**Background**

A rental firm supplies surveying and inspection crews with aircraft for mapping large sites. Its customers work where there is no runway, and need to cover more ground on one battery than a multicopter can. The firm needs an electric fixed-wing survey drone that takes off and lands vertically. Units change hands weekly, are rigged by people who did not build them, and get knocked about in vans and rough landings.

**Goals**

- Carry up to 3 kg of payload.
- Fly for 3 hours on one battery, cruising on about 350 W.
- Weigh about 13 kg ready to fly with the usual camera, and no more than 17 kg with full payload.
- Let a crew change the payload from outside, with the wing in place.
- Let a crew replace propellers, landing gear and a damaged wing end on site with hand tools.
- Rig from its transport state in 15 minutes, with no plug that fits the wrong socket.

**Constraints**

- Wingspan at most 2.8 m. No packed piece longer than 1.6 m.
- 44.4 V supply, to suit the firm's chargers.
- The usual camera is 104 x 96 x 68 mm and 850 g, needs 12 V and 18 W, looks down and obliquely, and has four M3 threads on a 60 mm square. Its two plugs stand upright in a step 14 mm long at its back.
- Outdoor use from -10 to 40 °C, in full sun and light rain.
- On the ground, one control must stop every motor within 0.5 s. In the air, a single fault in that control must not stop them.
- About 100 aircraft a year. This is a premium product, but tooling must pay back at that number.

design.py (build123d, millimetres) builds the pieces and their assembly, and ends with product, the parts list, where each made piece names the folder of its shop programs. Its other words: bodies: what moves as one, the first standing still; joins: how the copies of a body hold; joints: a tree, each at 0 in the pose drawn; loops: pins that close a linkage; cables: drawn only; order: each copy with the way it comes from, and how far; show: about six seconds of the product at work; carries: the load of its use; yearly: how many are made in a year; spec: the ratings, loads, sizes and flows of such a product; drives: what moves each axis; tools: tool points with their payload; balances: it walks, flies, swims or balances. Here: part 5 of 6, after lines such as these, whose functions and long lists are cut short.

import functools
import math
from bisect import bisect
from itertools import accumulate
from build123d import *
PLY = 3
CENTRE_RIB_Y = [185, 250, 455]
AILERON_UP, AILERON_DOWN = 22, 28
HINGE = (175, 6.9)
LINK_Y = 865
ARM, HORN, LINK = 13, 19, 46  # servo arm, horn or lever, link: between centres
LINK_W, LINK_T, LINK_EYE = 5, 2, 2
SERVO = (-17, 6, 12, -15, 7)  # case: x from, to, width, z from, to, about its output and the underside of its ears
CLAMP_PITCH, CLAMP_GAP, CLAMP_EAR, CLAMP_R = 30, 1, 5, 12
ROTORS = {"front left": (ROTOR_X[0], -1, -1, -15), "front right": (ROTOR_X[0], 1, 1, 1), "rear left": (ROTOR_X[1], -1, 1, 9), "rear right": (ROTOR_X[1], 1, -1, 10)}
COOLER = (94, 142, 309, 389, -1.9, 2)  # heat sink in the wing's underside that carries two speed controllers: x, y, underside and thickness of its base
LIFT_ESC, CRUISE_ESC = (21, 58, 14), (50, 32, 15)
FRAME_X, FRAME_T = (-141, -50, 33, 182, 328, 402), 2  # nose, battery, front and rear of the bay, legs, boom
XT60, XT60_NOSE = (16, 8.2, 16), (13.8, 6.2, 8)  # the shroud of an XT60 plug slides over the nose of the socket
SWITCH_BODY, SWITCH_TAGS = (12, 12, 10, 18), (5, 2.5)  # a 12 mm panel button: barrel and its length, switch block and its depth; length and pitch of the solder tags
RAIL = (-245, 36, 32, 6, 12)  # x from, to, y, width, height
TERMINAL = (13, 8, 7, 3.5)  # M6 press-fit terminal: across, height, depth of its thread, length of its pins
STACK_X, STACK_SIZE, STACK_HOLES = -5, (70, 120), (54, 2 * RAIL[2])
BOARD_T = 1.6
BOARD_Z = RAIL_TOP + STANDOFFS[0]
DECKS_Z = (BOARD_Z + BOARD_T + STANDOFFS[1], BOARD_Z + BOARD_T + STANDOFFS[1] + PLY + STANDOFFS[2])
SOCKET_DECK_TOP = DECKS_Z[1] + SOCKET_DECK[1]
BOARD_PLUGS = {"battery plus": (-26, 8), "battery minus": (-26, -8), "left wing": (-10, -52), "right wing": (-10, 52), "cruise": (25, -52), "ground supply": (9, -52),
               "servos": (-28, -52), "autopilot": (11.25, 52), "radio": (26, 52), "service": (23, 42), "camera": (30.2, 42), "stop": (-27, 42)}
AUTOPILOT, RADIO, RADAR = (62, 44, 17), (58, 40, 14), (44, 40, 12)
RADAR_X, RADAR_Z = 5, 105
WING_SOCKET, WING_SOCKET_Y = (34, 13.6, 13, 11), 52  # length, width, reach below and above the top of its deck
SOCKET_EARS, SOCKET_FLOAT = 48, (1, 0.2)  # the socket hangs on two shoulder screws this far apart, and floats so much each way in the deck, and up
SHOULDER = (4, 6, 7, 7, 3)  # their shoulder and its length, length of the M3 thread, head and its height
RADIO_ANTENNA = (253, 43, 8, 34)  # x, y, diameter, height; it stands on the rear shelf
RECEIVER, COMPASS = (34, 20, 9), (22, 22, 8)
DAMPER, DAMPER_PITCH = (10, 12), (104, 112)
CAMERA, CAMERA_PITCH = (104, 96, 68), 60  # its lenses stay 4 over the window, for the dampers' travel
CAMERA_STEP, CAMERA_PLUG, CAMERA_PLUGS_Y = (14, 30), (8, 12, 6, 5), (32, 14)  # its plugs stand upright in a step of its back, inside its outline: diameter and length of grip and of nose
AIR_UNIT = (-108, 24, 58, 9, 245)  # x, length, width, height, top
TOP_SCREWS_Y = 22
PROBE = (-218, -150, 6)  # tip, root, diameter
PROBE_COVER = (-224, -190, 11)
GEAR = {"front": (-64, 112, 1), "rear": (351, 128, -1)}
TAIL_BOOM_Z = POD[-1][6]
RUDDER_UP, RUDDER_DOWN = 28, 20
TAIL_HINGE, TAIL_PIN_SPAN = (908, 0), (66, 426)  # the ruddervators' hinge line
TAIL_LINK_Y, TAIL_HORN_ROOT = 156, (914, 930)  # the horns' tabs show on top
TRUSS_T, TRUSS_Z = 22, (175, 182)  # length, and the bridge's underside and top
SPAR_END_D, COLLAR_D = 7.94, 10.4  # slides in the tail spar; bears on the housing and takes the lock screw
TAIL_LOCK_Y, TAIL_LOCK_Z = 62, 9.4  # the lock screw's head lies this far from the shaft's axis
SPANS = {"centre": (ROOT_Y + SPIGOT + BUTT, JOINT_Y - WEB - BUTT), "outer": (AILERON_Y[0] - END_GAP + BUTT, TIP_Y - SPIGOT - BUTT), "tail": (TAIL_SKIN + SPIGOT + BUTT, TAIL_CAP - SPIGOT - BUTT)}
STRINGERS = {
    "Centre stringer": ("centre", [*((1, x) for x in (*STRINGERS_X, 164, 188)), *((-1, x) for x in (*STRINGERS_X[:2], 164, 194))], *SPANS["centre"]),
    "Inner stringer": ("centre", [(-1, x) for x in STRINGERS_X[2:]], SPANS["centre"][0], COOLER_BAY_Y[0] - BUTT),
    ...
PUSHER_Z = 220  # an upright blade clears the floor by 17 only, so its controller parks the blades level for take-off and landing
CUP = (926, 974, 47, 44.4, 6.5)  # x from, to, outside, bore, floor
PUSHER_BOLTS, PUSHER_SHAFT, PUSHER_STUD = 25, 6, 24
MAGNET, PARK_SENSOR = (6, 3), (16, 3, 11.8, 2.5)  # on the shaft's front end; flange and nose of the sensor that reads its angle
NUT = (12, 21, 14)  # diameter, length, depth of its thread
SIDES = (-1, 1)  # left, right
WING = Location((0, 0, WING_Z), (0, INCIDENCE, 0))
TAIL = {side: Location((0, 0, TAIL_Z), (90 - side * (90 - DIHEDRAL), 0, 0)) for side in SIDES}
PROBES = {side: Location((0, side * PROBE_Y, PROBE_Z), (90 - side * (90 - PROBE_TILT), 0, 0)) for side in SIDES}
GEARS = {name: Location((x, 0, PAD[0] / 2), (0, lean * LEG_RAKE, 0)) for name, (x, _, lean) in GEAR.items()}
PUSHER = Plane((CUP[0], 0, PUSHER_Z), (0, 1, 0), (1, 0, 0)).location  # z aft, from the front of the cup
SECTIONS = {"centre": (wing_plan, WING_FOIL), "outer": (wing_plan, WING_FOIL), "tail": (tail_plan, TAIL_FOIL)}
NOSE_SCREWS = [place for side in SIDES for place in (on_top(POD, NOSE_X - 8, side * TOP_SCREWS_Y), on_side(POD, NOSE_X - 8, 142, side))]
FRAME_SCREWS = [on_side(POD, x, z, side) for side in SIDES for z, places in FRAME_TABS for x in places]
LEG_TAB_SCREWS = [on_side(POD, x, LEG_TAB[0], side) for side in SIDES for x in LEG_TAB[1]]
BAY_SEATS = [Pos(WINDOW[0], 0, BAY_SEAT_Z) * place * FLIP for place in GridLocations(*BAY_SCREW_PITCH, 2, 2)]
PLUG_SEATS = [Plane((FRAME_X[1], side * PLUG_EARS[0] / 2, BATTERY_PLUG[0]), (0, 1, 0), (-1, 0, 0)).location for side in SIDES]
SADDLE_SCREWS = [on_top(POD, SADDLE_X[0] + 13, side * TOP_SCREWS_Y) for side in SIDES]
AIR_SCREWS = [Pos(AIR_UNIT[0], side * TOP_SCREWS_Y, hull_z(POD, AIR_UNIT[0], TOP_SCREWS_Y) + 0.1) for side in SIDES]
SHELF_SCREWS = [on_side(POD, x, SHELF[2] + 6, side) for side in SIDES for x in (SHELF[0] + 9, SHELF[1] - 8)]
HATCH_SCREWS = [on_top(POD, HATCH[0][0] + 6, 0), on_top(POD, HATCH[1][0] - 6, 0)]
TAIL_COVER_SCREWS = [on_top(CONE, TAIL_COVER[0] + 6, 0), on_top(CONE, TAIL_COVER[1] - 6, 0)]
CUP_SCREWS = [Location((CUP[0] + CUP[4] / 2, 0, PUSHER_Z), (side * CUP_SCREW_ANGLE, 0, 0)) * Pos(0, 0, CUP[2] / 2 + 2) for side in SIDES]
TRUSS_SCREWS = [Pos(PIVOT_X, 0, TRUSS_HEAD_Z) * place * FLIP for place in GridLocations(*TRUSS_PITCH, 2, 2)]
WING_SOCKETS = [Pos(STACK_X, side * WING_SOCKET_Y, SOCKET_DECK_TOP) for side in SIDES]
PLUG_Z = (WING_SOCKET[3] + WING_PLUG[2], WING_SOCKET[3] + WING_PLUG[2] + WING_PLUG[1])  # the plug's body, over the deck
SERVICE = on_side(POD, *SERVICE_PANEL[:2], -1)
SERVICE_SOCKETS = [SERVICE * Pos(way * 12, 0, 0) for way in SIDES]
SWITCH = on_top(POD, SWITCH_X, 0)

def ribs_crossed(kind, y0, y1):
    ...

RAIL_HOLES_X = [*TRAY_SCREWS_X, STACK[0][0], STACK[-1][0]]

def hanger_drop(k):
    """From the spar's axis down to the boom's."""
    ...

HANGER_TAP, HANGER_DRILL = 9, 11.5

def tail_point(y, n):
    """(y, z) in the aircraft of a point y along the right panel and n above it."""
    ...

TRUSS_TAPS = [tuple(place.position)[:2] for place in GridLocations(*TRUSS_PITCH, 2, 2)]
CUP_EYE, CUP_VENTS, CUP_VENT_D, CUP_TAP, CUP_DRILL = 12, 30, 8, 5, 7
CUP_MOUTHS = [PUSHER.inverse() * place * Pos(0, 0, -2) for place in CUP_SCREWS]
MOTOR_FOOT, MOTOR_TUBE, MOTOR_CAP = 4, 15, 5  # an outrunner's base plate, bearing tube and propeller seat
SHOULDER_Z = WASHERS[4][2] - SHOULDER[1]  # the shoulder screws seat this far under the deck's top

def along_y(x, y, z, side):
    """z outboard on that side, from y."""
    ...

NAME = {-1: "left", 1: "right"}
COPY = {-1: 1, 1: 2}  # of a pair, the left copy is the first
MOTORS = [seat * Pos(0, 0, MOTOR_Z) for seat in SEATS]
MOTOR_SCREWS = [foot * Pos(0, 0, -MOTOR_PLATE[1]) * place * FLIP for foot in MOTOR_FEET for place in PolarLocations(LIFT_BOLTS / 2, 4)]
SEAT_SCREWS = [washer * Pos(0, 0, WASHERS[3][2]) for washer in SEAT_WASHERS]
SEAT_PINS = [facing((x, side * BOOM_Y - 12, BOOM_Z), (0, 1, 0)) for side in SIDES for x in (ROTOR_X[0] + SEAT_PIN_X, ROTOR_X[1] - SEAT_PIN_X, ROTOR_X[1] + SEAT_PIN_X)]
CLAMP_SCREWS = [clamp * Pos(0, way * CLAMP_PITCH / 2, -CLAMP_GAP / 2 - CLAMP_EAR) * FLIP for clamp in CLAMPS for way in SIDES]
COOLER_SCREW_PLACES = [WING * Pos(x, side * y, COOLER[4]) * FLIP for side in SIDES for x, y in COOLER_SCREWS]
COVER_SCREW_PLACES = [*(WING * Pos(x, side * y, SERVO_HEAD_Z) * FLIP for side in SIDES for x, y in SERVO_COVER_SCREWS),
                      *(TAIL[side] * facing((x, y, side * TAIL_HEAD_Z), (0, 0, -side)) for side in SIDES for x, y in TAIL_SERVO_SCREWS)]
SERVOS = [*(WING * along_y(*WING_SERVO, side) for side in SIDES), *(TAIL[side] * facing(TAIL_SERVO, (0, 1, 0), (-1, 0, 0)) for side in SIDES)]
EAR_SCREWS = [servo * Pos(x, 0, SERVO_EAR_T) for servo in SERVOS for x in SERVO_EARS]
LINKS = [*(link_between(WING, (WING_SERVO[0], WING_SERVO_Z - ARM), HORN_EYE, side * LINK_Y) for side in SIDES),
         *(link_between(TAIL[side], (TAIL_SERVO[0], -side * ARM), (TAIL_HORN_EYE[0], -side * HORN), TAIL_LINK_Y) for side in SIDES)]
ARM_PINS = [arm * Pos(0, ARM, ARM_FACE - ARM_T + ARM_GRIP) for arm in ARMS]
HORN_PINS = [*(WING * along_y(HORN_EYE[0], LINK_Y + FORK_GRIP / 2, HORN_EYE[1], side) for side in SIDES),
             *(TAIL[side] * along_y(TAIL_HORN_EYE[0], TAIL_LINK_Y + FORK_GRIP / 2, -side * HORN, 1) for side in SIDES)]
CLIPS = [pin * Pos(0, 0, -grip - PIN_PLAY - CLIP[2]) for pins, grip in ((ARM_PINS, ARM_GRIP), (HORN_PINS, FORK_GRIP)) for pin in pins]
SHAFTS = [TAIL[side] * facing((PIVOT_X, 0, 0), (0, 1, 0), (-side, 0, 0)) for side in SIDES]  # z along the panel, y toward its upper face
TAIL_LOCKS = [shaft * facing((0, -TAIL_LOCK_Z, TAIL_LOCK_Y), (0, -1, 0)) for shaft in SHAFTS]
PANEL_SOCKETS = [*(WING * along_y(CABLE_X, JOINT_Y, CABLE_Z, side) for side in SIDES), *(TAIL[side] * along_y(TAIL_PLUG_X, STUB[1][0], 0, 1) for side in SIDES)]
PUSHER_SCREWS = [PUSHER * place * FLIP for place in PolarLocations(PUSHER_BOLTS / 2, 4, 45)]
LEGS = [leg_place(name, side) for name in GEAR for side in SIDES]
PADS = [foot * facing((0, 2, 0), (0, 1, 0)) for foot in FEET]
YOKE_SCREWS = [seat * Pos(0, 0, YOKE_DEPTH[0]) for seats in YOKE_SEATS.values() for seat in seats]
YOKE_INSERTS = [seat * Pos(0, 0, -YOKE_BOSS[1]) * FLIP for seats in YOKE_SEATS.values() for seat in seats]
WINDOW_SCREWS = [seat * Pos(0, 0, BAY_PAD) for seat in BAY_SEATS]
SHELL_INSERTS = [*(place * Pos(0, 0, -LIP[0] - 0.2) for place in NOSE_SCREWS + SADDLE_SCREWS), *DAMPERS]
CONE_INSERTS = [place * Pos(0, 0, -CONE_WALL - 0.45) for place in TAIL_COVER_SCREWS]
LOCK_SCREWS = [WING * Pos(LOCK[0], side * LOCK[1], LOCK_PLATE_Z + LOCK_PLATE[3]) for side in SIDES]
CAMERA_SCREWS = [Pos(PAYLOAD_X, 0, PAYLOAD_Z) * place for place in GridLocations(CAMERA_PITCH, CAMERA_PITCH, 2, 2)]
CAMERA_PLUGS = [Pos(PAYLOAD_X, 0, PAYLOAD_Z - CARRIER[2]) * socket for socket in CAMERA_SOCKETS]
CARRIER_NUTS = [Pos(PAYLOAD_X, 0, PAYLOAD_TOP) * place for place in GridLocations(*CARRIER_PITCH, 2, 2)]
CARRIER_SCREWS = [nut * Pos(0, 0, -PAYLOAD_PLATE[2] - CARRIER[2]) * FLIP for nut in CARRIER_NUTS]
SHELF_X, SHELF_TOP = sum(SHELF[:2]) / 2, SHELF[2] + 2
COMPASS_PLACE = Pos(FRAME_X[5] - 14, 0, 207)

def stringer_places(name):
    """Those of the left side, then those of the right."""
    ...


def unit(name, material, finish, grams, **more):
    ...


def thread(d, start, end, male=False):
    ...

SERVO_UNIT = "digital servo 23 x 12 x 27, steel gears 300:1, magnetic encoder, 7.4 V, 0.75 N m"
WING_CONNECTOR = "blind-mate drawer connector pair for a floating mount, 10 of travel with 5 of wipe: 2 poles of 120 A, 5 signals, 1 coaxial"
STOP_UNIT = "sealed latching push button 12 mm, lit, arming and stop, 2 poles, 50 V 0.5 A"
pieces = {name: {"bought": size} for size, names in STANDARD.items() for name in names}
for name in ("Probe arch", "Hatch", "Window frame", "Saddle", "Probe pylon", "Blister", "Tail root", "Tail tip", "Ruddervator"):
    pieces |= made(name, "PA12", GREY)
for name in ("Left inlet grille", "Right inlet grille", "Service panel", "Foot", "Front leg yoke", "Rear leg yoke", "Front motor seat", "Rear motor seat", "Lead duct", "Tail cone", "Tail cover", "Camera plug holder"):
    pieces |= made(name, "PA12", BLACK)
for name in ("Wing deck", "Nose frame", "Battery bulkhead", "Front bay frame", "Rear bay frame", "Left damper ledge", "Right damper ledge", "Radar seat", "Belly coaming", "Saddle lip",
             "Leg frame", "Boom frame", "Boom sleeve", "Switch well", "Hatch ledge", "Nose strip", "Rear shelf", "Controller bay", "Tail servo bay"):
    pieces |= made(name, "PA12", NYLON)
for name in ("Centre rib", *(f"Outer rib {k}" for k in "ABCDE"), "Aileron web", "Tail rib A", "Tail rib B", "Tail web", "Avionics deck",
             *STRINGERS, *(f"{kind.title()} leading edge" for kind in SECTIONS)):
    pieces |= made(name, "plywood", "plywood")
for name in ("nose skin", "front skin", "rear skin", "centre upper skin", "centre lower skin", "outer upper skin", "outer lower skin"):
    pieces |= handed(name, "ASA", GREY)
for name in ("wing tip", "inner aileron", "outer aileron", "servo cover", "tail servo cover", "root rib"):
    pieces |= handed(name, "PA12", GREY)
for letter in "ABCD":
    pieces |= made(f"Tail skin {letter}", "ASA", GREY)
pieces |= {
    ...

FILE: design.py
    "Servo case": unit(SERVO_UNIT, "aluminium", "#b02020 anodised", 18),
    "Servo arm": unit(SERVO_UNIT, "steel and aluminium", "aluminium", 3),
    "Battery": unit("lithium battery pack 12S, 44.4 V, 27 Ah, 1200 Wh, in a hard case with sunk contacts, 300 A fuse, protection board and thermistor", "lithium cells", "#2b3440 plastic", 4600),
    "Battery socket": unit("anti-spark battery connector, blind-mate with floating 8 mm pins, 2 poles, 250 A, flat busbar tails for M6 with a barrier between them", "PA6", "yellow plastic", 32),
    "Battery terminal": unit("press-fit screw terminal M6, 13 x 13, 25 pins, 250 A, tinned brass", "brass", "tin", 11, threads=[thread(6, (0, 0, TERMINAL[1]), (0, 0, TERMINAL[1] - TERMINAL[2]))]),
    "Battery strap": unit("hook and loop battery strap 20 x 600, with buckle", "fabric", "red fabric", 10, flexible=True),
    "Supply inlet": unit("XT60 plug, 60 A", "PA6", "#c9a227 plastic", 4),
    "Service socket": unit("XT60 socket, 60 A", "PA6", "#c9a227 plastic", 4),
    "Wing socket": unit(WING_CONNECTOR, "PA6", "black plastic", 16, threads=[thread(3, *((way * SOCKET_EARS / 2, 0, z) for z in (SHOULDER_Z, -WING_SOCKET[2]))) for way in SIDES]),
    "Float screw": unit("shoulder screw 4 x 6, M3, 12.9", "alloy steel 12.9", "blackened steel", 1.7, threads=[thread(3, (0, 0, -1.5), (0, 0, -SHOULDER[2]), True)]),
    "Wing plug": unit(WING_CONNECTOR, "PA6", "yellow plastic", 12),
    "Panel socket": unit("blind-mate servo socket with floating contacts, 3 poles, 5 A", "PA6", "black plastic", 1.5),
    "Panel plug": unit("blind-mate servo plug, 3 poles, 5 A", "PA6", "black plastic", 1.5),
    "Arming switch": unit(STOP_UNIT, "aluminium", "black anodised", 5, threads=[thread(12, (0, 0, -0.5), (0, 0, -SWITCH_BODY[1]), True)]),
    "Switch nut": unit("thin panel nut M12x0.75, hexagon 14, 2 thick, brass", "brass", "nickel", 1.07, threads=[thread(12, (0, 0, 0), (0, 0, 2))]),
    "Arming button": unit(STOP_UNIT, "stainless steel", "stainless steel", 1),
    "Autopilot": unit("autopilot with three inertial units and two barometers, 5 V, 3 W", "aluminium", "#e06a10 anodised", 75),
    "Radio and satellite receiver": unit("data radio with dual-antenna RTK receiver, 12 V, 6 W", "aluminium", "grey anodised", 70),
    "Radio antenna": unit("stub antenna 8 x 34, 1.4 GHz", "TPE", "black plastic", 4),
    "Satellite antenna": unit("helical satellite antenna 18 x 23", "PC", "black plastic", 9),
    "Control receiver": unit("control receiver 2.4 GHz, 5 V", "ABS", "black plastic", 9),
    "Compass": unit("three-axis compass, 5 V", "ABS", "black plastic", 6),
    "Landing radar": unit("radar altimeter 24 GHz, 5 V, 1.5 W", "ABS", "black plastic", 35),
    "Air data unit": unit("air data unit with two differential pressure sensors and a barometer, 5 V", "PA6", "black plastic", 16, threads=[thread(3, (0, side * TOP_SCREWS_Y, 0), (0, side * TOP_SCREWS_Y, -6)) for side in SIDES]),
    "Pitot probe": unit("pitot-static probe 6 x 68", "aluminium", "aluminium", 5),
    "Probe cover": unit("silicone pitot cover for a 6 mm probe", "silicone", "#a82220 plastic", 3),
    "Damper": unit("rubber buffer 10 x 12, M3 stud and M3 nut", "rubber NR", "black rubber", 3, threads=[thread(3, (0, 0, 0), (0, 0, -4), True), thread(3, (0, 0, DAMPER[1]), (0, 0, DAMPER[1] - 5))]),
    "Camera plug": unit("keyed push-pull cable plug 8 mm, 4 poles, 3 A", "brass", "nickel", 3),
    "Survey camera": unit("five-lens oblique survey camera, 12 V, 18 W", "aluminium", "dark grey paint", 850,
                          threads=[thread(3, place.position, place.position - Vector(0, 0, 6)) for place in GridLocations(CAMERA_PITCH, CAMERA_PITCH, 2, 2)]),
}
# threads that the machines cut in made pieces
pieces["Rail"]["threads"] = [thread(3, (x, 0, 0), (x, 0, -RAIL[4])) for x in RAIL_HOLES_X]
for k, name in enumerate(("Front hanger", "Rear hanger")):
    foot = CLAMP_GAP / 2 - hanger_drop(k)
    pieces[name]["threads"] = [thread(3, (0, side * CLAMP_PITCH / 2, foot), (0, side * CLAMP_PITCH / 2, foot + HANGER_TAP)) for side in SIDES]
pieces["Tail truss"]["threads"] = [thread(3, *((*place, z) for z in TRUSS_Z)) for place in TRUSS_TAPS]
pieces["Pusher cup"]["threads"] = [thread(3, mouth.position, (mouth * Pos(0, 0, -CUP_TAP)).position) for mouth in CUP_MOUTHS]
pieces["Spinner nut"]["threads"] = [thread(PUSHER_SHAFT, (0, 0, 0), (0, 0, NUT[2]))]
pieces["Tail shaft"]["threads"] = [thread(3, *((0, side * COLLAR_D / 2, TAIL_LOCK_Y) for side in SIDES))]


# ================================================================ bodies, joints and joins
def some(name, *numbers):
    return [f"{name}-{k}" for k in numbers]


def share(name, k, count):
    """The k-th run of count copies, k from 1."""
    return some(name, *range(count * (k - 1) + 1, count * k + 1))


def at(place):
    return [round(v, 3) for v in place.position]


def axis(place, sign=1):
    return [round(sign * v, 6) for v in place.z_axis.direction]


def hinge(name, on, place, sign=1, **more):
    return {"name": name, "type": "hinge", "on": on, "moves": name, "at": at(place), "axis": axis(place, sign), **more}


def joined(how, piece, *others):
    return [[piece, other, how] for other in others]


def tail_skins(hand):
    """The skin on each face of a tail panel's frame."""
    return {face: f"Tail skin {letter}-1" for face, letter in zip((1, -1), "AC" if hand > 0 else "DB")}


def rib_copies(kind, hand, y0, y1):
    """The ribs and bays of one side between two stations."""
    k, names = COPY[hand], []
    for name, y, _ in ribs_crossed(kind, y0, y1):
        number = 3 * k - 2 + CENTRE_RIB_Y.index(y + PLY / 2) if name == "Centre rib" else k
        names.append(f"{NAME[hand].title()} {name}-1" if name.islower() else f"{name}-{number}")
    return list(dict.fromkeys(names))


def stringer_joins(hand):
    pairs = [pair for kind in SECTIONS for pair in joined("glue", f"{kind.title()} leading edge-{COPY[hand]}", *rib_copies(kind, hand, *SPANS[kind]))]
    for name, (kind, runs, y0, y1) in STRINGERS.items():
        for copy, (face, _) in zip(share(name, COPY[hand], len(runs)), runs):
            skin = tail_skins(hand)[face] if kind == "tail" else f"{NAME[hand].title()} {kind} {'upper' if face > 0 else 'lower'} skin-1"
            pairs += joined("glue", copy, skin, *rib_copies(kind, hand, y0, y1))
    return pairs


PROPELLERS = ["Clockwise propeller-1", "Anticlockwise propeller-1", "Anticlockwise propeller-2", "Clockwise propeller-2"]
DECK_FRAMES = ["Wing deck-1", "Battery bulkhead-1", "Front bay frame-1", "Rear bay frame-1"]
FRONT_FRAMES = ["Nose frame-1", "Probe arch-1", "Radar seat-1", "Belly coaming-1"]
REAR_FRAMES = ["Saddle lip-1", "Leg frame-1", "Boom frame-1", "Hatch ledge-1", "Boom sleeve-1"]
SERVO_TORQUE, SERVO_SPEED = (0.3, 0.75), 750  # lasting and stalled N m, degrees a second
bodies, joints, loops, drives, joins = {"frame": ["Wing deck-1"]}, [], [], [], []
# "glue" is epoxy, but for the camera window (elastic sealant), the lift controllers (thermal epoxy) and the other boxed units (foam tape, to be changed)
# Upper and lower skins are also bonded to each other, to the strips in their leading edges and to the webs, on a bead thicker than a glue line; these joins are left out
# "press": the knurled inserts are melted in
# "tie" and "wound": each battery strap is drawn back through its buckle and closed by hook and loop

for k, (name, (_, _, hand, _)) in enumerate(ROTORS.items(), 1):
    rotor = name + " rotor"
    bodies[rotor] = [f"Lift motor bell-{k}", PROPELLERS[k - 1], f"Propeller washer-{k}", *share("Propeller screw", k, 2)]
    joints.append(hinge(rotor, "frame", MOTORS[k - 1], hand))
    drives.append({"joint": rotor, "by": [f"Lift motor base-{k}", f"Lift motor bell-{k}"], "rated": 1.0, "peak": 1.8, "speed": 9000 * 6, "brake": False})
bodies["pusher"] = ["Pusher motor bell-1", "Pusher magnet-1", *share("Drive pin", 1, 2), "Pusher propeller-1", "Pusher washer-1", "Spinner nut-1"]
joints.append(hinge("pusher", "frame", PUSHER))  # anticlockwise from behind, so that drag tightens the nut
drives.append({"joint": "pusher", "by": ["Pusher motor base-1", "Pusher motor bell-1"], "rated": 1.28, "peak": 1.7, "speed": 8000 * 6, "brake": False})

for side in SIDES:
    k, Side = COPY[side], NAME[side].title()
    aileron, tail = f"{NAME[side]} aileron", f"{NAME[side]} tail"
    bodies[aileron] = [f"{Side} inner aileron-1", f"{Side} outer aileron-1", f"Aileron peg-{k}", *share("Horn", k, 2), f"Horn pin-{k}", f"Pin clip-{k + 4}"]
    bodies[tail] = [f"Ruddervator-{k}", *share("Tail horn", k, 2), f"Horn pin-{k + 2}", f"Pin clip-{k + 6}"]
    joints.append(hinge(aileron, "frame", WING * along_y(HINGE[0], LINK_Y, HINGE[1], side), side, range=[-AILERON_UP, AILERON_DOWN]))  # trailing edge down counts positive
    joints.append(hinge(tail, "frame", TAIL[side] * along_y(TAIL_HINGE[0], TAIL_LINK_Y, TAIL_HINGE[1], 1), side, range=[-RUDDER_UP, RUDDER_DOWN]))
    cover = f"{NAME[side]} probe cover"  # pulled off before flight
    bodies[cover] = [f"Probe cover-{k}", f"Ribbon-{k}"]
    joints.append({"name": cover, "type": "slide", "on": "frame", "moves": cover, "at": at(PROBES[side] * Pos(PROBE[0], 0, 0)), "axis": [-1, 0, 0],
                   "range": [0, PROBE_COVER[1] - PROBE[0] + 10], "loose": True})
    for surface, n in ((aileron, k), (tail, k + 2)):  # the ranges are the autopilot's limits; the ratings are the servo's, through the link at neutral
        arm, link = surface + " servo", surface + " link"
        bodies |= {arm: [f"Servo arm-{n}", f"Arm pin-{n}", f"Pin clip-{n}"], link: [f"Link-{n}"]}
        joints += [hinge(arm, "frame", SERVOS[n - 1] * Pos(0, 0, SERVO[4])), hinge(link, arm, LINKS[n - 1] * Pos(0, 0, LINK_T / 2))]
        loops.append({"between": [link, surface], "at": at(LINKS[n - 1] * Pos(LINK, 0, LINK_T / 2)), "axis": axis(LINKS[n - 1])})
        drives.append({"joint": surface, "by": [f"Servo case-{n}", f"Servo arm-{n}"], "rated": round(SERVO_TORQUE[0] * HORN / ARM, 2), "peak": round(SERVO_TORQUE[1] * HORN / ARM, 2),
                       "speed": round(SERVO_SPEED * ARM / HORN), "brake": False})
        joins += joined("snap", f"Pin clip-{n}", f"Arm pin-{n}") + joined("snap", f"Pin clip-{n + 4}", f"Horn pin-{n}")
    centre = [*share("Centre rib", k, 3), f"Controller bay-{k}", f"{Side} end rib-1"]
    ribs = [f"Outer rib {letter}-{k}" for letter in "ABCDE"]
    outer = [f"{Side} root rib-1", f"{Side} servo bay-1", *ribs]
    tail_ribs = [f"Tail root-{k}", f"Tail servo bay-{k}", f"Tail rib A-{k}", f"Tail rib B-{k}"]
    joins += [
        *joined("glue", "Centre main spar-1", *centre, f"Front hanger-{k}"), *joined("glue", "Centre rear spar-1", *centre, f"Rear hanger-{k}"),
        *(pair for face in ("upper", "lower") for pair in (
            *joined("glue", f"{Side} centre {face} skin-1", "Saddle-1", *centre), *joined("glue", f"{Side} outer {face} skin-1", *outer, f"{Side} wing tip-1"))),
        *joined("glue", f"Outer main spar-{k}", *outer[:5]), *joined("glue", f"Outer rear spar-{k}", *outer, f"{Side} wing tip-1"),
        *joined("glue", f"Aileron web-{k}", f"{Side} servo bay-1", *ribs),
        *joined("glue", f"{Side} end rib-1", f"Satellite antenna-{k}", f"Panel socket-{k}"), *joined("press", f"{Side} root rib-1", f"Lock insert-{k}"),
        *joined("glue", f"{Side} root rib-1", f"Panel plug-{k}", f"Hinge pin-{k}"), *joined("glue", f"Blister-{k}", f"{Side} centre upper skin-1"),
        *joined("glue", f"Cooling plate-{k}", *share("Lift speed controller", k, 2)),
        *joined("glue", f"{Side} inner aileron-1", f"Aileron peg-{k}", *share("Horn", k, 2)), *joined("glue", f"{Side} outer aileron-1", f"Aileron peg-{k}", f"{Side} inner aileron-1"),
        *stringer_joins(side),
        *joined("clamp", f"Lift boom-{k}", *share("Boom clamp", k, 2)),
        *joined("glue", f"Lift boom-{k}", f"Front motor seat-{k}", f"Rear motor seat-{k}", f"Lead duct-{k}", f"Boom doubler-{k}"), *joined("glue", f"Boom stub-{k}", f"Rear motor seat-{k}"),
        *joined("glue", f"Front motor seat-{k}", f"Seat pin-{3 * k - 2}"), *joined("glue", f"Rear motor seat-{k}", *some("Seat pin", 3 * k - 1, 3 * k)),
        *joined("glue", f"Motor plate-{k}", f"Front motor seat-{k}"), *joined("glue", f"Motor plate-{k + 2}", f"Rear motor seat-{k}"),
        *(pair for n in (k, k + 2) for pair in joined("press", f"Motor plate-{n}", *share("Seat standoff", n, 4))),
        *joined("press", f"Boom plug-{k}", f"Boom stub-{k}"), *joined("glue", f"Rear hanger-{k}", f"Boom dowel-{k}"),
        *joined("glue", f"Tail spar-{k}", *tail_ribs), *joined("glue", f"Tail web-{k}", *tail_ribs[1:]),
        *(pair for skin in tail_skins(side).values() for pair in joined("glue", skin, *tail_ribs, f"Tail tip-{k}")),
        *joined("glue", f"Tail root-{k}", *share("Tail dowel", k, 2), f"Tail hinge pin-{k}", f"Panel plug-{k + 2}"), *joined("glue", "Tail cone-1", f"Panel socket-{k + 2}"),
        *joined("glue", f"Ruddervator-{k}", *share("Tail horn", k, 2)), *joined("press", f"Shaft pin-{k}", "Tail truss-1"),
        *joined("glue", f"{Side} front skin-1", *DECK_FRAMES, *FRONT_FRAMES, f"{Side} damper ledge-1", f"{Side} inlet grille-1", "Nose catch plate-1"),
        *joined("glue", f"{Side} rear skin-1", "Wing deck-1", "Rear bay frame-1", *REAR_FRAMES), *joined("glue", f"{Side} nose skin-1", "Nose strip-1"),
        *joined("glue", f"{Side} damper ledge-1", "Front bay frame-1"), *joined("press", f"{Side} damper ledge-1", *some("Shell insert", k + 6, k + 8)),
        *joined("glue", f"Rail-{k}", "Nose frame-1", "Battery bulkhead-1", "Front bay frame-1"), *joined("glue", "Probe arch-1", f"Probe pylon-{k}"),
        *joined("glue", "Front leg yoke-1", f"Front leg-{k}"), *joined("glue", "Rear leg yoke-1", f"Rear leg-{k}"),
        *joined("glue", f"Pitot probe-{k}", f"Probe pylon-{k}"), *joined("snap", f"Ribbon-{k}", f"Probe cover-{k}"),
        *joined("glue", f"Foot-{k}", f"Front leg-{k}", "Front cross tube-1"), *joined("glue", f"Foot-{k + 2}", f"Rear leg-{k}", "Rear cross tube-1"),
        *joined("press", f"Foot pad-{k}", "Front cross tube-1"), *joined("press", f"Foot pad-{k + 2}", "Rear cross tube-1"),
        *joined("tie", f"Battery strap-{k}", "Battery-1"), *joined("press", "Power board-1", f"Battery terminal-{k}"), *joined("glue", f"Wing plug-{k}", "Saddle-1"),
    ]
joins += [
    *joined("glue", "Saddle-1", "Centre main spar-1", "Centre rear spar-1"),
    *joined("press", "Nose frame-1", *share("Shell insert", 1, 4)), *joined("press", "Battery bulkhead-1", *some("Shell insert", 5, 6)), *joined("press", "Wing deck-1", *share("Wing insert", 1, 4)),
    *joined("press", "Tail cone-1", *share("Cone insert", 1, 2)), *joined("glue", "Service panel-1", "Supply inlet-1", "Service socket-1"),
    *([f"Left {part} skin-1", f"Right {part} skin-1", "glue"] for part in ("nose", "front", "rear")), *joined("glue", "Left rear skin-1", "Service panel-1"), *joined("glue", *DECK_FRAMES),
    *joined("press", "Survey camera-1", *share("Camera plug", 1, 2)), *joined("glue", "Camera plug holder-1", *share("Camera plug", 1, 2)), *joined("glue", "Window frame-1", "Camera window-1"), *joined("glue", "Radar seat-1", "Landing radar-1"), *joined("glue", "Nose strip-1", "Battery pad-1"),
    *joined("press", "Battery bulkhead-1", *share("Socket insert", 1, 2), *share("Yoke insert", 1, 4)), *joined("press", "Leg frame-1", *share("Yoke insert", 2, 4)), *joined("glue", "Leg frame-1", "Boom frame-1"),
    *joined("press", "Belly coaming-1", *share("Window insert", 1, 4)), *joined("press", "Payload plate-1", *share("Carrier nut", 1, 4)),
    *joined("glue", "Pusher motor bell-1", "Pusher magnet-1"), *joined("press", "Pusher motor bell-1", *share("Drive pin", 1, 2)), *joined("glue", "Pusher cup-1", "Pusher angle sensor-1"),
    *joined("glue", "Tail boom-1", "Boom frame-1", "Boom sleeve-1", "Switch well-1", "Tail cone-1"), *joined("glue", "Boom frame-1", "Compass-1", "Hatch ledge-1"),
    *joined("glue", "Rear shelf-1", "Cruise speed controller-1", "Control receiver-1", "Radio antenna-1"),
    *joined("glue", "Autopilot-1", "Avionics deck-1"), *joined("glue", "Radio and satellite receiver-1", "Socket deck-1"),
]


# ================================================================ order of assembly
UP, DOWN, AFT, AHEAD, LEFT, RIGHT = (0, 0, 1), (0, 0, -1), (1, 0, 0), (-1, 0, 0), (0, -1, 0), (0, 1, 0)
WING_UP, WING_DOWN, WING_AFT = axis(WING), axis(WING, -1), list(WING.x_axis.direction)


def put(names, way=None, travel=0):
    return {"put": [names] if isinstance(names, str) else list(names), **({"from": list(way), "travel": travel} if way else {})}


def fit(name, places, travel=20, first=1):
    """Copies that each come in along their own z."""
    return [put(f"{name}-{k}", axis(place), travel) for k, place in enumerate(places, first)]


def fit_share(name, places, k, count, travel=20):
    return fit(name, places[count * (k - 1):count * k], travel, count * (k - 1) + 1)


def group(name, *steps):
    return {"group": name, "steps": list(steps)}


def pin_steps(name, places, n, clip):
    """A clevis pin and its clip."""
    return [*fit_share(name, places, n, 1, 30), put(f"Pin clip-{clip}", list(-CLIPS[clip - 1].x_axis.direction), 8)]


def drive_group(name, cover, n, up):
    """A servo on its cover, with the link on its arm."""
    return group(name, put(cover), put([f"Servo case-{n}", f"Servo arm-{n}"], up, 40), *fit_share("Servo screw", EAR_SCREWS, n, 2, 10),
                 put(f"Link-{n}", [-v for v in up], 20), *pin_steps("Arm pin", ARM_PINS, n, n))


def stringer_steps(kind, hand, frame):
    """Each drops into the ribs' notches, and its own notches set the ribs' places."""
    steps = [put(f"{kind.title()} leading edge-{COPY[hand]}", list(-frame.x_axis.direction), 20)]
    for name, (panel_kind, runs, _, _) in STRINGERS.items():
        if panel_kind == kind:
            places = stringer_places(name)[len(runs) * (hand > 0):]
            steps += [put(copy, list(place.y_axis.direction), 10) for copy, place in zip(share(name, COPY[hand], len(runs)), places)]
    return steps


def outer_panel_steps(side):
    k, Side, out = COPY[side], NAME[side].title(), (0, side, 0)
    return [
        group(f"{Side} aileron", put(f"{Side} inner aileron-1"), put(share("Horn", k, 2), WING_DOWN, 30), put(f"Aileron peg-{k}", out, 30), put(f"{Side} outer aileron-1", out, 30)),
        drive_group(f"{Side} aileron drive", f"{Side} servo cover-1", k, WING_UP),
        group(f"{Side} outer panel", put(f"{Side} root rib-1"), put(f"Lock insert-{k}", WING_UP, 20), put([f"Outer main spar-{k}", f"Outer rear spar-{k}"], out, 200), put(f"Panel plug-{k}", (0, -side, 0), 20),
              *(put(name, out, 600) for name in (f"Outer rib A-{k}", f"Outer rib B-{k}", f"{Side} servo bay-1", f"Outer rib C-{k}", f"Outer rib D-{k}", f"Outer rib E-{k}")),
              *stringer_steps("outer", side, WING), put(f"Aileron web-{k}", WING_AFT, 70), put(f"@{Side} aileron", WING_AFT, 70), put(f"Hinge pin-{k}", out, 660), put(f"{Side} wing tip-1", out, 30),
              put(f"{Side} outer lower skin-1", WING_DOWN, 40), put(f"{Side} outer upper skin-1", WING_UP, 40),
              put(f"@{Side} aileron drive", WING_DOWN, 40), *fit_share("Servo cover screw", COVER_SCREW_PLACES, k, 4), *pin_steps("Horn pin", HORN_PINS, k, k + 4)),
    ]


def centre_wing_steps(side):
    k, Side, out = COPY[side], NAME[side].title(), (0, side, 0)
    return [*(put(name, out, 420) for name in (f"Centre rib-{3 * k - 2}", f"Centre rib-{3 * k - 1}", f"Controller bay-{k}", [f"Front hanger-{k}", f"Rear hanger-{k}"], f"Centre rib-{3 * k}", f"{Side} end rib-1")),
            *stringer_steps("centre", side, WING), put(f"Satellite antenna-{k}", WING_UP, 40), put(f"Panel socket-{k}", out, 40),
            put(f"{Side} centre lower skin-1", WING_DOWN, 50), put(f"{Side} centre upper skin-1", WING_UP, 60), put(f"Blister-{k}", WING_UP, 40),
            put(f"Boom dowel-{k}", DOWN, 20), put(f"@{Side} boom", DOWN, 90), put(share("Boom clamp", k, 2), DOWN, 30), *fit_share("Clamp screw", CLAMP_SCREWS, k, 4),
            # the boom's leads come through the bay's rib to the open window; the controllers are plugged in below it, and go up with the slack
            put(f"@{Side} controllers", WING_DOWN, 40), *fit_share("Cooling plate screw", COOLER_SCREW_PLACES, k, 4)]


def boom_steps(side):
    k, Side = COPY[side], NAME[side].title()
    return [
        *(group(f"Motor mount {n}", put(f"Motor plate-{n}"), put(share("Seat standoff", n, 4), UP, 15)) for n in (k, k + 2)),
        group(f"{Side} boom", put(f"Lift boom-{k}"), put(f"Boom doubler-{k}", AFT, 400), put(f"Front motor seat-{k}", AHEAD, 50), put(f"Rear motor seat-{k}", AFT, 50), put(f"Boom stub-{k}", AFT, 50), put(f"Boom plug-{k}", AFT, 20), put(f"Lead duct-{k}", UP, 10),
              *fit_share("Seat pin", SEAT_PINS, k, 3, 50),
              *(step for n in (k, k + 2) for step in (put(f"@Motor mount {n}", UP, 40), put(share("Seat washer", n, 4), DOWN, 10), *fit_share("Seat screw", SEAT_SCREWS, n, 4),
                                                      put([f"Lift motor {part}-{n}" for part in ("base", "windings", "bell")], UP, 40), *fit_share("Motor screw", MOTOR_SCREWS, n, 4)))),
        group(f"{Side} controllers", put(f"Cooling plate-{k}"), put(share("Lift speed controller", k, 2), WING_UP, 10)),
    ]


def tail_panel_steps(side):
    k, Side, frame = COPY[side], NAME[side].title(), TAIL[side]
    out, inward, up, down = axis(SHAFTS[k - 1]), axis(SHAFTS[k - 1], -1), axis(frame, side), axis(frame, -side)
    return [
        group(f"{Side} ruddervator", put(f"Ruddervator-{k}"), put(share("Tail horn", k, 2), down, 30)),
        drive_group(f"{Side} tail drive", f"{Side} tail servo cover-1", k + 2, up),
        group(f"{Side} tail panel", put(f"Tail root-{k}"), put([f"Panel plug-{k + 2}", *share("Tail dowel", k, 2)], inward, 20), put(f"Tail spar-{k}", out, 40),
              *(put(f"{name}-{k}", out, 240) for name in ("Tail servo bay", "Tail rib A", "Tail rib B")), *stringer_steps("tail", side, frame),
              put(f"Tail web-{k}", AFT, 80), put(f"@{Side} ruddervator", AFT, 80), put(f"Tail hinge pin-{k}", out, 370), put(f"Tail tip-{k}", out, 30),
              *(put(skin, axis(frame, face), 30) for face, skin in tail_skins(side).items()),
              put(f"@{Side} tail drive", down, 40), *fit_share("Servo cover screw", COVER_SCREW_PLACES, k + 2, 4), *pin_steps("Horn pin", HORN_PINS, k + 2, k + 6)),
    ]


def gear_group(name, k):
    """A pair of legs with its yoke and its cross tube."""
    Name, pair = name.title(), (2 * k - 1, 2 * k)
    return group(f"{Name} legs", put(f"{Name} leg yoke-1"), *(put(copy, axis(LEGS[n - 1], -1), 60) for j, n in enumerate(pair, 1) for copy in (f"{Name} leg-{j}", f"Foot-{n}")),
                 put(f"{Name} cross tube-1", RIGHT, 300), *fit_share("Foot pad", PADS, k, 2))


order = [
    # the wing, built aside in three parts on one jig, so that the spars line up; the harness is drawn in before the skins close
    *(step for side in SIDES for step in outer_panel_steps(side) + boom_steps(side)),
    group("Centre wing", put("Saddle-1"), put(share("Wing plug", 1, 2), DOWN, 30), put(["Centre main spar-1", "Centre rear spar-1"], (0, 1, 0), 750), *(step for side in SIDES for step in centre_wing_steps(side))),
    # the tail
    *(step for side in SIDES for step in tail_panel_steps(side)),
    group("Truss", put("Tail truss-1"), *fit("Tail shaft", SHAFTS, 30), put(share("Shaft pin", 1, 2), AFT, 30)),
    group("Pusher", put("Pusher cup-1"), put([f"Pusher motor {part}-1" for part in ("base", "windings", "bell")], AFT, 60), *fit("Pusher motor screw", PUSHER_SCREWS),
          put(share("Drive pin", 1, 2), AFT, 30), put("Pusher magnet-1", AHEAD, 20), put("Pusher angle sensor-1", AHEAD, 20)),  # its zero is taught once, with the pins level
    group("Tail", put("Tail cone-1"), *fit("Cone insert", CONE_INSERTS, 80), *fit("Panel socket", PANEL_SOCKETS[2:], first=3), put("Tail boom-1", AHEAD, 160), put("@Truss", UP, 90), *fit("Truss screw", TRUSS_SCREWS),
          put("@Pusher", AFT, 60), *fit("Cup screw", CUP_SCREWS), put("Tail cover-1", UP, 70), *fit("Tail cover screw", TAIL_COVER_SCREWS)),
    # the pod
    group("Shelf", put("Rear shelf-1"), put(["Cruise speed controller-1", "Control receiver-1", "Radio antenna-1"], UP, 20)),
    group("Service sockets", put("Service panel-1"), put(["Supply inlet-1", "Service socket-1"], axis(SERVICE), 20)),
    group("Left front", put("Left front skin-1"), put("Left inlet grille-1", RIGHT, 20)), group("Left rear", put("Left rear skin-1"), put("@Service sockets", RIGHT, 30)),
    group("Bulkhead", put("Battery bulkhead-1"), *fit("Socket insert", PLUG_SEATS), *fit_share("Yoke insert", YOKE_INSERTS, 1, 4, 12)),
    group("Frames", put("Wing deck-1"), put(share("Wing insert", 1, 4), UP, 20), put("@Bulkhead", AHEAD, 60), put(["Front bay frame-1", "Rear bay frame-1"], DOWN, 20),
          put("Left damper ledge-1", LEFT, 30), put("Right damper ledge-1", RIGHT, 30)),
    group("Leg frame", put("Leg frame-1"), *fit_share("Yoke insert", YOKE_INSERTS, 2, 4, 12)),
    group("Boom frame", put("Boom frame-1"), put("Hatch ledge-1", UP, 20)),
    group("Nose strip", put("Nose strip-1"), put("Battery pad-1", AFT, 20)),
    group("Nose", put("Right nose skin-1"), put("@Nose strip", LEFT, 20), put("Left nose skin-1", LEFT, 20)),
    group("Board", put("Power board-1"), put(share("Battery terminal", 1, 2), UP, 10)),
    group("Payload mount", put("Payload plate-1"), *fit("Carrier nut", CARRIER_NUTS)),
    group("Payload", put("Survey camera-1"), put("Camera carrier-1", UP, 10), *fit("Camera screw", CAMERA_SCREWS), *fit("Camera plug", CAMERA_PLUGS), put("Camera plug holder-1", UP, 45)),
    group("Belly hatch", put("Window frame-1"), put("Camera window-1", UP, 20)),
    group("Hatch with switch", put("Hatch-1"), put(["Arming switch-1", "Arming button-1"], axis(SWITCH), 20), put("Switch nut-1", axis(SWITCH, -1), 20)),
    *(gear_group(name, k) for k, name in enumerate(GEAR, 1)),
    put("Right front skin-1"), *(put(name, LEFT, 160) for name in ("Right inlet grille-1", "@Frames", *FRONT_FRAMES)), put("Right rear skin-1", RIGHT, 90),
    *(put(name, LEFT, 160) for name in ("Saddle lip-1", "@Leg frame", "@Boom frame", "Boom sleeve-1", "@Shelf", "@Left front", "@Left rear")), put("Nose catch plate-1", UP, 10),
    *fit("Frame screw", FRAME_SCREWS + LEG_TAB_SCREWS), *fit("Shelf screw", SHELF_SCREWS), *fit("Shell insert", SHELL_INSERTS[:6]), put(some("Shell insert", 7, 8, 9, 10), UP, 90), *fit("Window insert", BAY_SEATS),
    put("Compass-1", UP, 40), put("Landing radar-1", UP, 160), put(some("Rail", 1, 2), AHEAD, 220),
    put("Battery tray-1", AHEAD, 200), {"put": some("Tray screw", 1, 2), "from": UP, "travel": 20}, {"put": some("Tray screw", 3, 4, 5, 6), "path": [[0, 0, 20], [-190, 0, 0]]},
    {"put": ["Air data unit-1"], "path": [[0, 0, -25], [-80, 0, 0]]}, *fit("Air unit screw", AIR_SCREWS),
    *(put(f"{name}-{COPY[side]}", way, 40) for side in SIDES for name, way in (("Probe pylon", list(PROBES[side].y_axis.direction)), ("Pitot probe", AHEAD), ("Probe cover", AHEAD), ("Ribbon", AHEAD))),
    put("@Tail", AFT, 170), put("Switch well-1", UP, 50),
    *(put(f"@{name.title()} legs", axis(place, -1), 30) for name, place in GEARS.items()), *fit("Yoke screw", YOKE_SCREWS),
    # avionics from above. The board comes with both wing sockets on their tails; the battery socket's tails are screwed to it while it lies open, and then the socket's ears
    put(share("Board standoff", 1, 4), UP, 150), put("@Board", UP, 150), put(share("Wing socket", 1, 2), UP, 150), put("Battery socket-1", AHEAD, 220),
    put(share("Terminal washer", 1, 2), UP, 150), put(share("Terminal screw", 1, 2), UP, 150), put(share("Socket screw", 1, 2), AHEAD, 220),
    *(put(names, UP, 150) for names in (share("Lower standoff", 1, 4), "Avionics deck-1", "Autopilot-1", share("Upper standoff", 1, 4), "Socket deck-1", share("Deck screw", 1, 4),
                                        share("Float washer", 1, 4), share("Float screw", 1, 4), "Radio and satellite receiver-1", share("Damper", 1, 4), "@Payload mount", share("Damper screw", 1, 4))),
    put("@Hatch with switch", UP, 40), *fit("Hatch screw", HATCH_SCREWS),
    # rigging for flight: wing, tail panels, propellers, the payload through the belly, and the battery last, with the stop button out
    put("@Centre wing", UP, 90), put(share("Wing screw", 1, 4), UP, 70), *fit("Saddle screw", SADDLE_SCREWS),
    *(step for side in SIDES for step in (put(f"@{NAME[side].title()} outer panel", (0, side, 0), 180), put(f"Lock plate-{COPY[side]}", WING_UP, 10), *fit_share("Lock screw", LOCK_SCREWS, COPY[side], 1),
                                          put(f"@{NAME[side].title()} tail panel", axis(SHAFTS[COPY[side] - 1]), 90), *fit_share("Tail lock screw", TAIL_LOCKS, COPY[side], 1))),
    put(PROPELLERS, UP, 30), put(share("Propeller washer", 1, 4), UP, 20), put(share("Propeller screw", 1, 8), UP, 30), put("Pusher propeller-1", AFT, 40), put("Pusher washer-1", AFT, 30), put("Spinner nut-1", AFT, 30),
    put("@Payload", DOWN, 95), *fit("Carrier screw", CARRIER_SCREWS, 95), put("@Belly hatch", DOWN, 20), *fit("Window screw", WINDOW_SCREWS),
    put("Battery-1", AHEAD, 220), {"put": some("Battery strap", 1, 2), "in_place": "wound"}, put("@Nose", AHEAD, 130), *fit("Nose screw", NOSE_SCREWS),
]

# ================================================================ cables
# Rails
#   44.4 V   battery (12S, 27 Ah, own 300 A fuse and protection) > anti-spark connector > its 12 x 2 copper tails on M6 terminals > power board's shunt > its main switch > the five controllers:
#            52 to 65 A in hover, 8 to 12 A in cruise; with all five motors at their peak torque, 237 A for seconds. The lift branches have no fuse, for a blown one would drop the aircraft
#            the converters hang ahead of the main switch, behind a fuse; on the ground, the supply inlet feeds them alone, through a fuse and a diode
#   12 V     power board, 3 A: radio and satellite receiver; camera and service socket, each behind its fuse
#   7.4 V    power board, 5 A: the autopilot's servo rail, and from there the four servos
#   5 V      power board, 3 A: autopilot, and from there receiver, compass, radar and air data unit
# Drives
#   lift motors      a 60 A controller each, in the wing: 10 AWG tails, soldered into the board and staked, to the 120 A wing connector (98 A at the peak), then a 14 AWG pair and a signal lead each,
#                    and three 14 AWG phases down the boom; sensorless, braked electrically. Slack in the wing lets the controllers hang 40 under it, where they are plugged in
#   pusher           60 A controller on the rear shelf: 60 A fuse, XT60 and a 12 AWG pair (41 A at the peak), signal lead from the autopilot, three 16 AWG phases through the tail boom;
#                    the propeller is pinned to the motor's bell, and by the angle sensor at the shaft the controller turns the blades level and holds them there whenever the throttle is shut
#   aileron servos   three cores from the autopilot through wing plug and panel plug; driver and encoder are in the servo
#   tail servos      three cores each from the autopilot through the tail boom and a panel plug
# Sensors: radar, compass, air data unit, receiver, radio and camera trigger each have a lead to the autopilot, and the three antennas a coaxial lead to the radio unit
# Air: two hoses bring each probe's total and static pressure. Cooling air enters by the flank grilles and leaves by the belly's step and the tail
# Stop: one pole of the latching button is in the main switch's enable line; the other tells the autopilot. On the ground, the button out or its lead broken cuts all five controllers within 0.25 s
#   From lift-off to touchdown the autopilot holds that line up as well, through its own plug and a diode, so that neither a bad contact nor a reset alone drops the motors
# Phases and supply pairs have sleeved bullet plugs at their controller, and the other leads keyed plugs at their unit; all are tied to the frames that they pass, and sleeved at edges; these are not drawn
def cable(d, colour, *corners):
    """A cable along straight runs, bent round each corner at four diameters where there is room."""
    corners = [Vector(corner) for corner in corners]
    runs = [b - a for a, b in zip(corners, corners[1:])]
    wants = [0, *(max(4 * d * math.tan(math.radians(a.get_angle(b)) / 2), 2) for a, b in zip(runs, runs[1:])), 0]
    room = [min(1, run.length / (a + b or 1)) for run, a, b in zip(runs, wants, wants[1:])]
    cuts = [want * min(room[max(k - 1, 0):k + 1]) for k, want in enumerate(wants)]
    points = []
    for k, run in enumerate(runs):
        way = run.normalized()
        for point in (corners[k] + way * cuts[k], corners[k + 1] - way * cuts[k + 1]):
            if not points or (point - points[-1][0]).length > 0.5:
                points.append((point, way))
    return {"d": d, "finish": colour + " rubber", "through": [["frame", [round(v, 2) for v in point], [round(v, 4) for v in way]] for point, way in points]}


def lead(side, d, colour, *corners):
    """Given for the right side."""
    return cable(d, colour, *((x, side * y, z) for x, y, z in corners))


def servo_lead(side, *corners):
    """Three cores side by side: return, supply and signal."""
    corners, cores = [Vector(corner) for corner in corners], []
    for k, colour in enumerate(("brown", "red", "orange"), -1):
        aside = Vector(1, 1, 1) * (0.75 * CORE * k)
        level = lambda end, before: end + aside - (way := (end - before).normalized()) * aside.dot(way)
        cores.append(lead(side, CORE, colour, level(*corners[:2]), *(corner + aside for corner in corners[1:-1]), level(corners[-1], corners[-2])))
    return cores


def in_wing(x, y, z):
    return tuple((WING * Pos(x, y, z)).position)


def in_tail(x, y, n):
    return x, *tail_point(y, n)


def plug(name, height, dx=0.0, dy=0.0):
    """A point over one of the power board's plugs."""
    x, y = BOARD_PLUGS[name]
    return STACK_X + x + dx, y + dy, BOARD_Z + BOARD_T + height


def over(point, z):
    return *tuple(point)[:2], z


FEED, CRUISE, BRANCH, PHASE, CORE = 5.5, 4.2, 3.4, 2.8, 1.2  # 10, 12, 14, 16 and 24 AWG
SIGNAL, COAX, HOSE = 2.4, 1.8, 3.2  # sheathed cores, RG178, silicone
POLES = {1: "red", -1: "black"}
XT_TOP, JST_TOP = 10, 7
PILOT_X, PILOT_Y, PILOT_Z = (STACK_X - AUTOPILOT[0] / 2, STACK_X + AUTOPILOT[0] / 2), AUTOPILOT[1] / 2, DECKS_Z[0] + PLY + AUTOPILOT[2] / 2
RADIO_Z = SOCKET_DECK_TOP + RADIO[2] / 2
SOCKET_AT, SOCKET_FOOT, PLUG_TOP = tuple(WING_SOCKETS[1].position)[:2], SOCKET_DECK_TOP - WING_SOCKET[2], SOCKET_DECK_TOP + PLUG_Z[1]
ESC_Y, ESC_Z = [sum(COOLER[2:4]) / 2 + way * LIFT_ESC[1] / 2 for way in SIDES], sum(COOLER[4:]) + LIFT_ESC[2] / 2
OVER_SPAR, OVER_ESC = 243.5, sum(COOLER[4:]) + LIFT_ESC[2] + 2.1
CRUISE_X, CRUISE_Y, CRUISE_Z = [SHELF_X + way * CRUISE_ESC[0] / 2 for way in SIDES], -12, SHELF_TOP + 6
GAP_X = (FRAME_X[1] + 6, FRAME_X[2] + 2)  # leads rise ahead of the decks and behind them
SPINE_Z = 198  # and run aft over the payload
FLANK_X, FLANK_Y = (44, 190), 61.5  # or beside it, clear of its way out
BOOM_LANES = (TAIL_BOOM_Z - 5.5, TAIL_BOOM_Z - 10)  # signals and phases pass under the stop button's well
WAVE, WAVES_Y = 19, (217.5, 277)  # between the wing's ribs the controllers' leads lie in two waves, with 35 of slack
cables = []

flank = lambda side, z: [(x, side * FLANK_Y, z) for x in FLANK_X]
aft = lambda y: [(PILOT_X[1], y, PILOT_Z), (GAP_X[1], y, PILOT_Z), (GAP_X[1], y, SPINE_Z), (190, y, SPINE_Z)]
tag = lambda y, beyond: tuple((SWITCH * Pos(SWITCH_TAGS[1], y, -1 - SWITCH_BODY[3] - SWITCH_TAGS[0] - beyond)).position)
to_switch = lambda y, pole: [(298, y, SPINE_Z), (345, y + 1.3, 217.5), (425, y + 1.3, 217.5), (425, pole, tag(pole, 10)[2]), tag(pole, 10), tag(pole, 0)]
to_camera = lambda x, plug: [(x, plug.Y, plug.Z + CAMERA_PLUG[1] + 11), over(plug, plug.Z + CAMERA_PLUG[1] + 11), over(plug, plug.Z + CAMERA_PLUG[1])]
wave = lambda x, y: [(x, y - 15), (x - WAVE, y - 10), (x - WAVE, y + 10), (x, y + 15)]
to_radio = lambda side: [(GAP_X[1], side * 38, RADIO_Z + 2), (14, side * 38, RADIO_Z + 2), (14, side * RADIO[1] / 2, RADIO_Z + 2)]

for pole, colour in POLES.items():
    cruise_z, supply_z = 159.6 - 2.2 * pole, 151.6 - 1.6 * pole
    cables += [
        cable(CRUISE, colour, start := plug("cruise", XT_TOP, 3.6 * pole), over(start, cruise_z), *flank(-1, cruise_z), (228, CRUISE_Y + 4 * pole, CRUISE_Z), (CRUISE_X[0], CRUISE_Y + 4 * pole, CRUISE_Z)),
        cable(PHASE, colour, start := plug("ground supply", XT_TOP, 2.5 * pole), over(start, supply_z), (start[0] + 12, -FLANK_Y, supply_z), flank(-1, supply_z)[1],
              (212, -36, 140 - 5 * pole), *(tuple((SERVICE_SOCKETS[0] * Pos(3.6 * pole, 0, -XT60[2] - back)).position) for back in (16, 0))),
    ]
cables += [
    cable(SIGNAL, "grey", start := plug("service", JST_TOP), over(start, 148), *flank(1, 148), (225, 10, 132), *(tuple((SERVICE_SOCKETS[1] * Pos(0, 0, -XT60[2] - back)).position) for back in (22, 0))),
    cable(SIGNAL, "grey", start := plug("radio", JST_TOP), over(start, 156), (GAP_X[1], 38, 172), *to_radio(1)),
    cable(BRANCH, "grey", start := plug("servos", JST_TOP + 4), over(start, 150), (-25.5, start[1], 162), (-25.5, start[1], PILOT_Z + 1), (-25.5, -PILOT_Y, PILOT_Z + 1)),
    cable(BRANCH, "grey", start := plug("autopilot", JST_TOP), over(start, 146), (11, start[1], 160), (11, start[1], PILOT_Z), (11, PILOT_Y, PILOT_Z)),
    # the camera's supply and trigger come back to it in a loop, which lets it down through the belly before it is unplugged
    cable(SIGNAL, "grey", start := plug("camera", JST_TOP), over(start, 153), flank(1, 153)[0], (208, FLANK_Y - 2, 153), *to_camera(208, CAMERA_PLUGS[0].position)),
    cable(SIGNAL, "grey", (PILOT_X[1], 17, PILOT_Z - 4), (38, 17, PILOT_Z - 4), (38, FLANK_Y, 159), (200, FLANK_Y - 2, 159), *to_camera(200, CAMERA_PLUGS[1].position)),
    cable(SIGNAL, "grey", (12, -PILOT_Y, PILOT_Z), (12, -38, PILOT_Z), (GAP_X[1], -38, PILOT_Z), *to_radio(-1)),
    cable(SIGNAL, "grey", (14, RADAR[1] / 2, RADAR_Z + 2.5), (14, 39, RADAR_Z + 2.5), (14, 64, 122), (14, 64, 146), (15, WING_SOCKET_Y, 159), (15, WING_SOCKET_Y, PILOT_Z), (15, PILOT_Y, PILOT_Z)),
    cable(SIGNAL, "grey", (AIR_UNIT[0] + AIR_UNIT[1] / 2, 10, 240), (-84, 10, 240), (-66, 10, 230), (GAP_X[0], 10, 230), (GAP_X[0], 10, PILOT_Z), (PILOT_X[0], 10, PILOT_Z)),
    cable(SIGNAL, "white", *aft(-14), (232, -23, CRUISE_Z + 2), (CRUISE_X[0], -23, CRUISE_Z + 2)),
    cable(SIGNAL, "grey", *aft(12), (238, 24, SHELF_TOP + 5), (SHELF_X - RECEIVER[0] / 2, 24, SHELF_TOP + 5)),
    cable(COAX, "#b98a5a", (STACK_X + RADIO[0] / 2, 10, RADIO_Z + 2), (208, 10, RADIO_Z + 2), (234, RADIO_ANTENNA[1], SHELF_TOP + 8), (RADIO_ANTENNA[0] - RADIO_ANTENNA[2] / 2, RADIO_ANTENNA[1], SHELF_TOP + 8)),
    cable(SIGNAL, "grey", *aft(2.6), (304, 2.6, SPINE_Z), (350, 5, 211), (COMPASS_PLACE.position.X - COMPASS[0] / 2, 5, 211)),
    cable(SIGNAL, "grey", *aft(0), *to_switch(0, SWITCH_TAGS[1])),
    cable(SIGNAL, "red", start := plug("stop", JST_TOP), over(start, 158), (GAP_X[1], -2.6, 158), *aft(-2.6)[2:], *to_switch(-2.6, -SWITCH_TAGS[1])),
    cable(SIGNAL, "grey", (CRUISE_X[1], -23, CRUISE_Z + 5), (315, -23, CRUISE_Z + 5), (380, 0, BOOM_LANES[0]), (750, 0, BOOM_LANES[0]), (805, 0, 199), (868, 0, 199), (CUP[0] - 23, 0, PUSHER_Z), (CUP[0] - PARK_SENSOR[1], 0, PUSHER_Z)),
]
for k in (-1, 0, 1):  # the pusher's phases pass the truss and a vent of the cup
    vent = (2 * k, PUSHER_Z - CUP_VENTS / 2 + (-1 if k else 2))
    cables.append(cable(PHASE, "black", (CRUISE_X[1], CRUISE_Y + 6 * k, CRUISE_Z), (315, CRUISE_Y + 6 * k, CRUISE_Z), (380, 3.2 * k, BOOM_LANES[1]), (750, 3.2 * k, BOOM_LANES[1]),
                        (810, 3.2 * k, 193.5), (CUP[0] - 34, 3.2 * k, 193.5), (CUP[0] - 12, *vent), (CUP[0] + CUP[4] + MOTOR_FOOT + 0.4, *vent)))
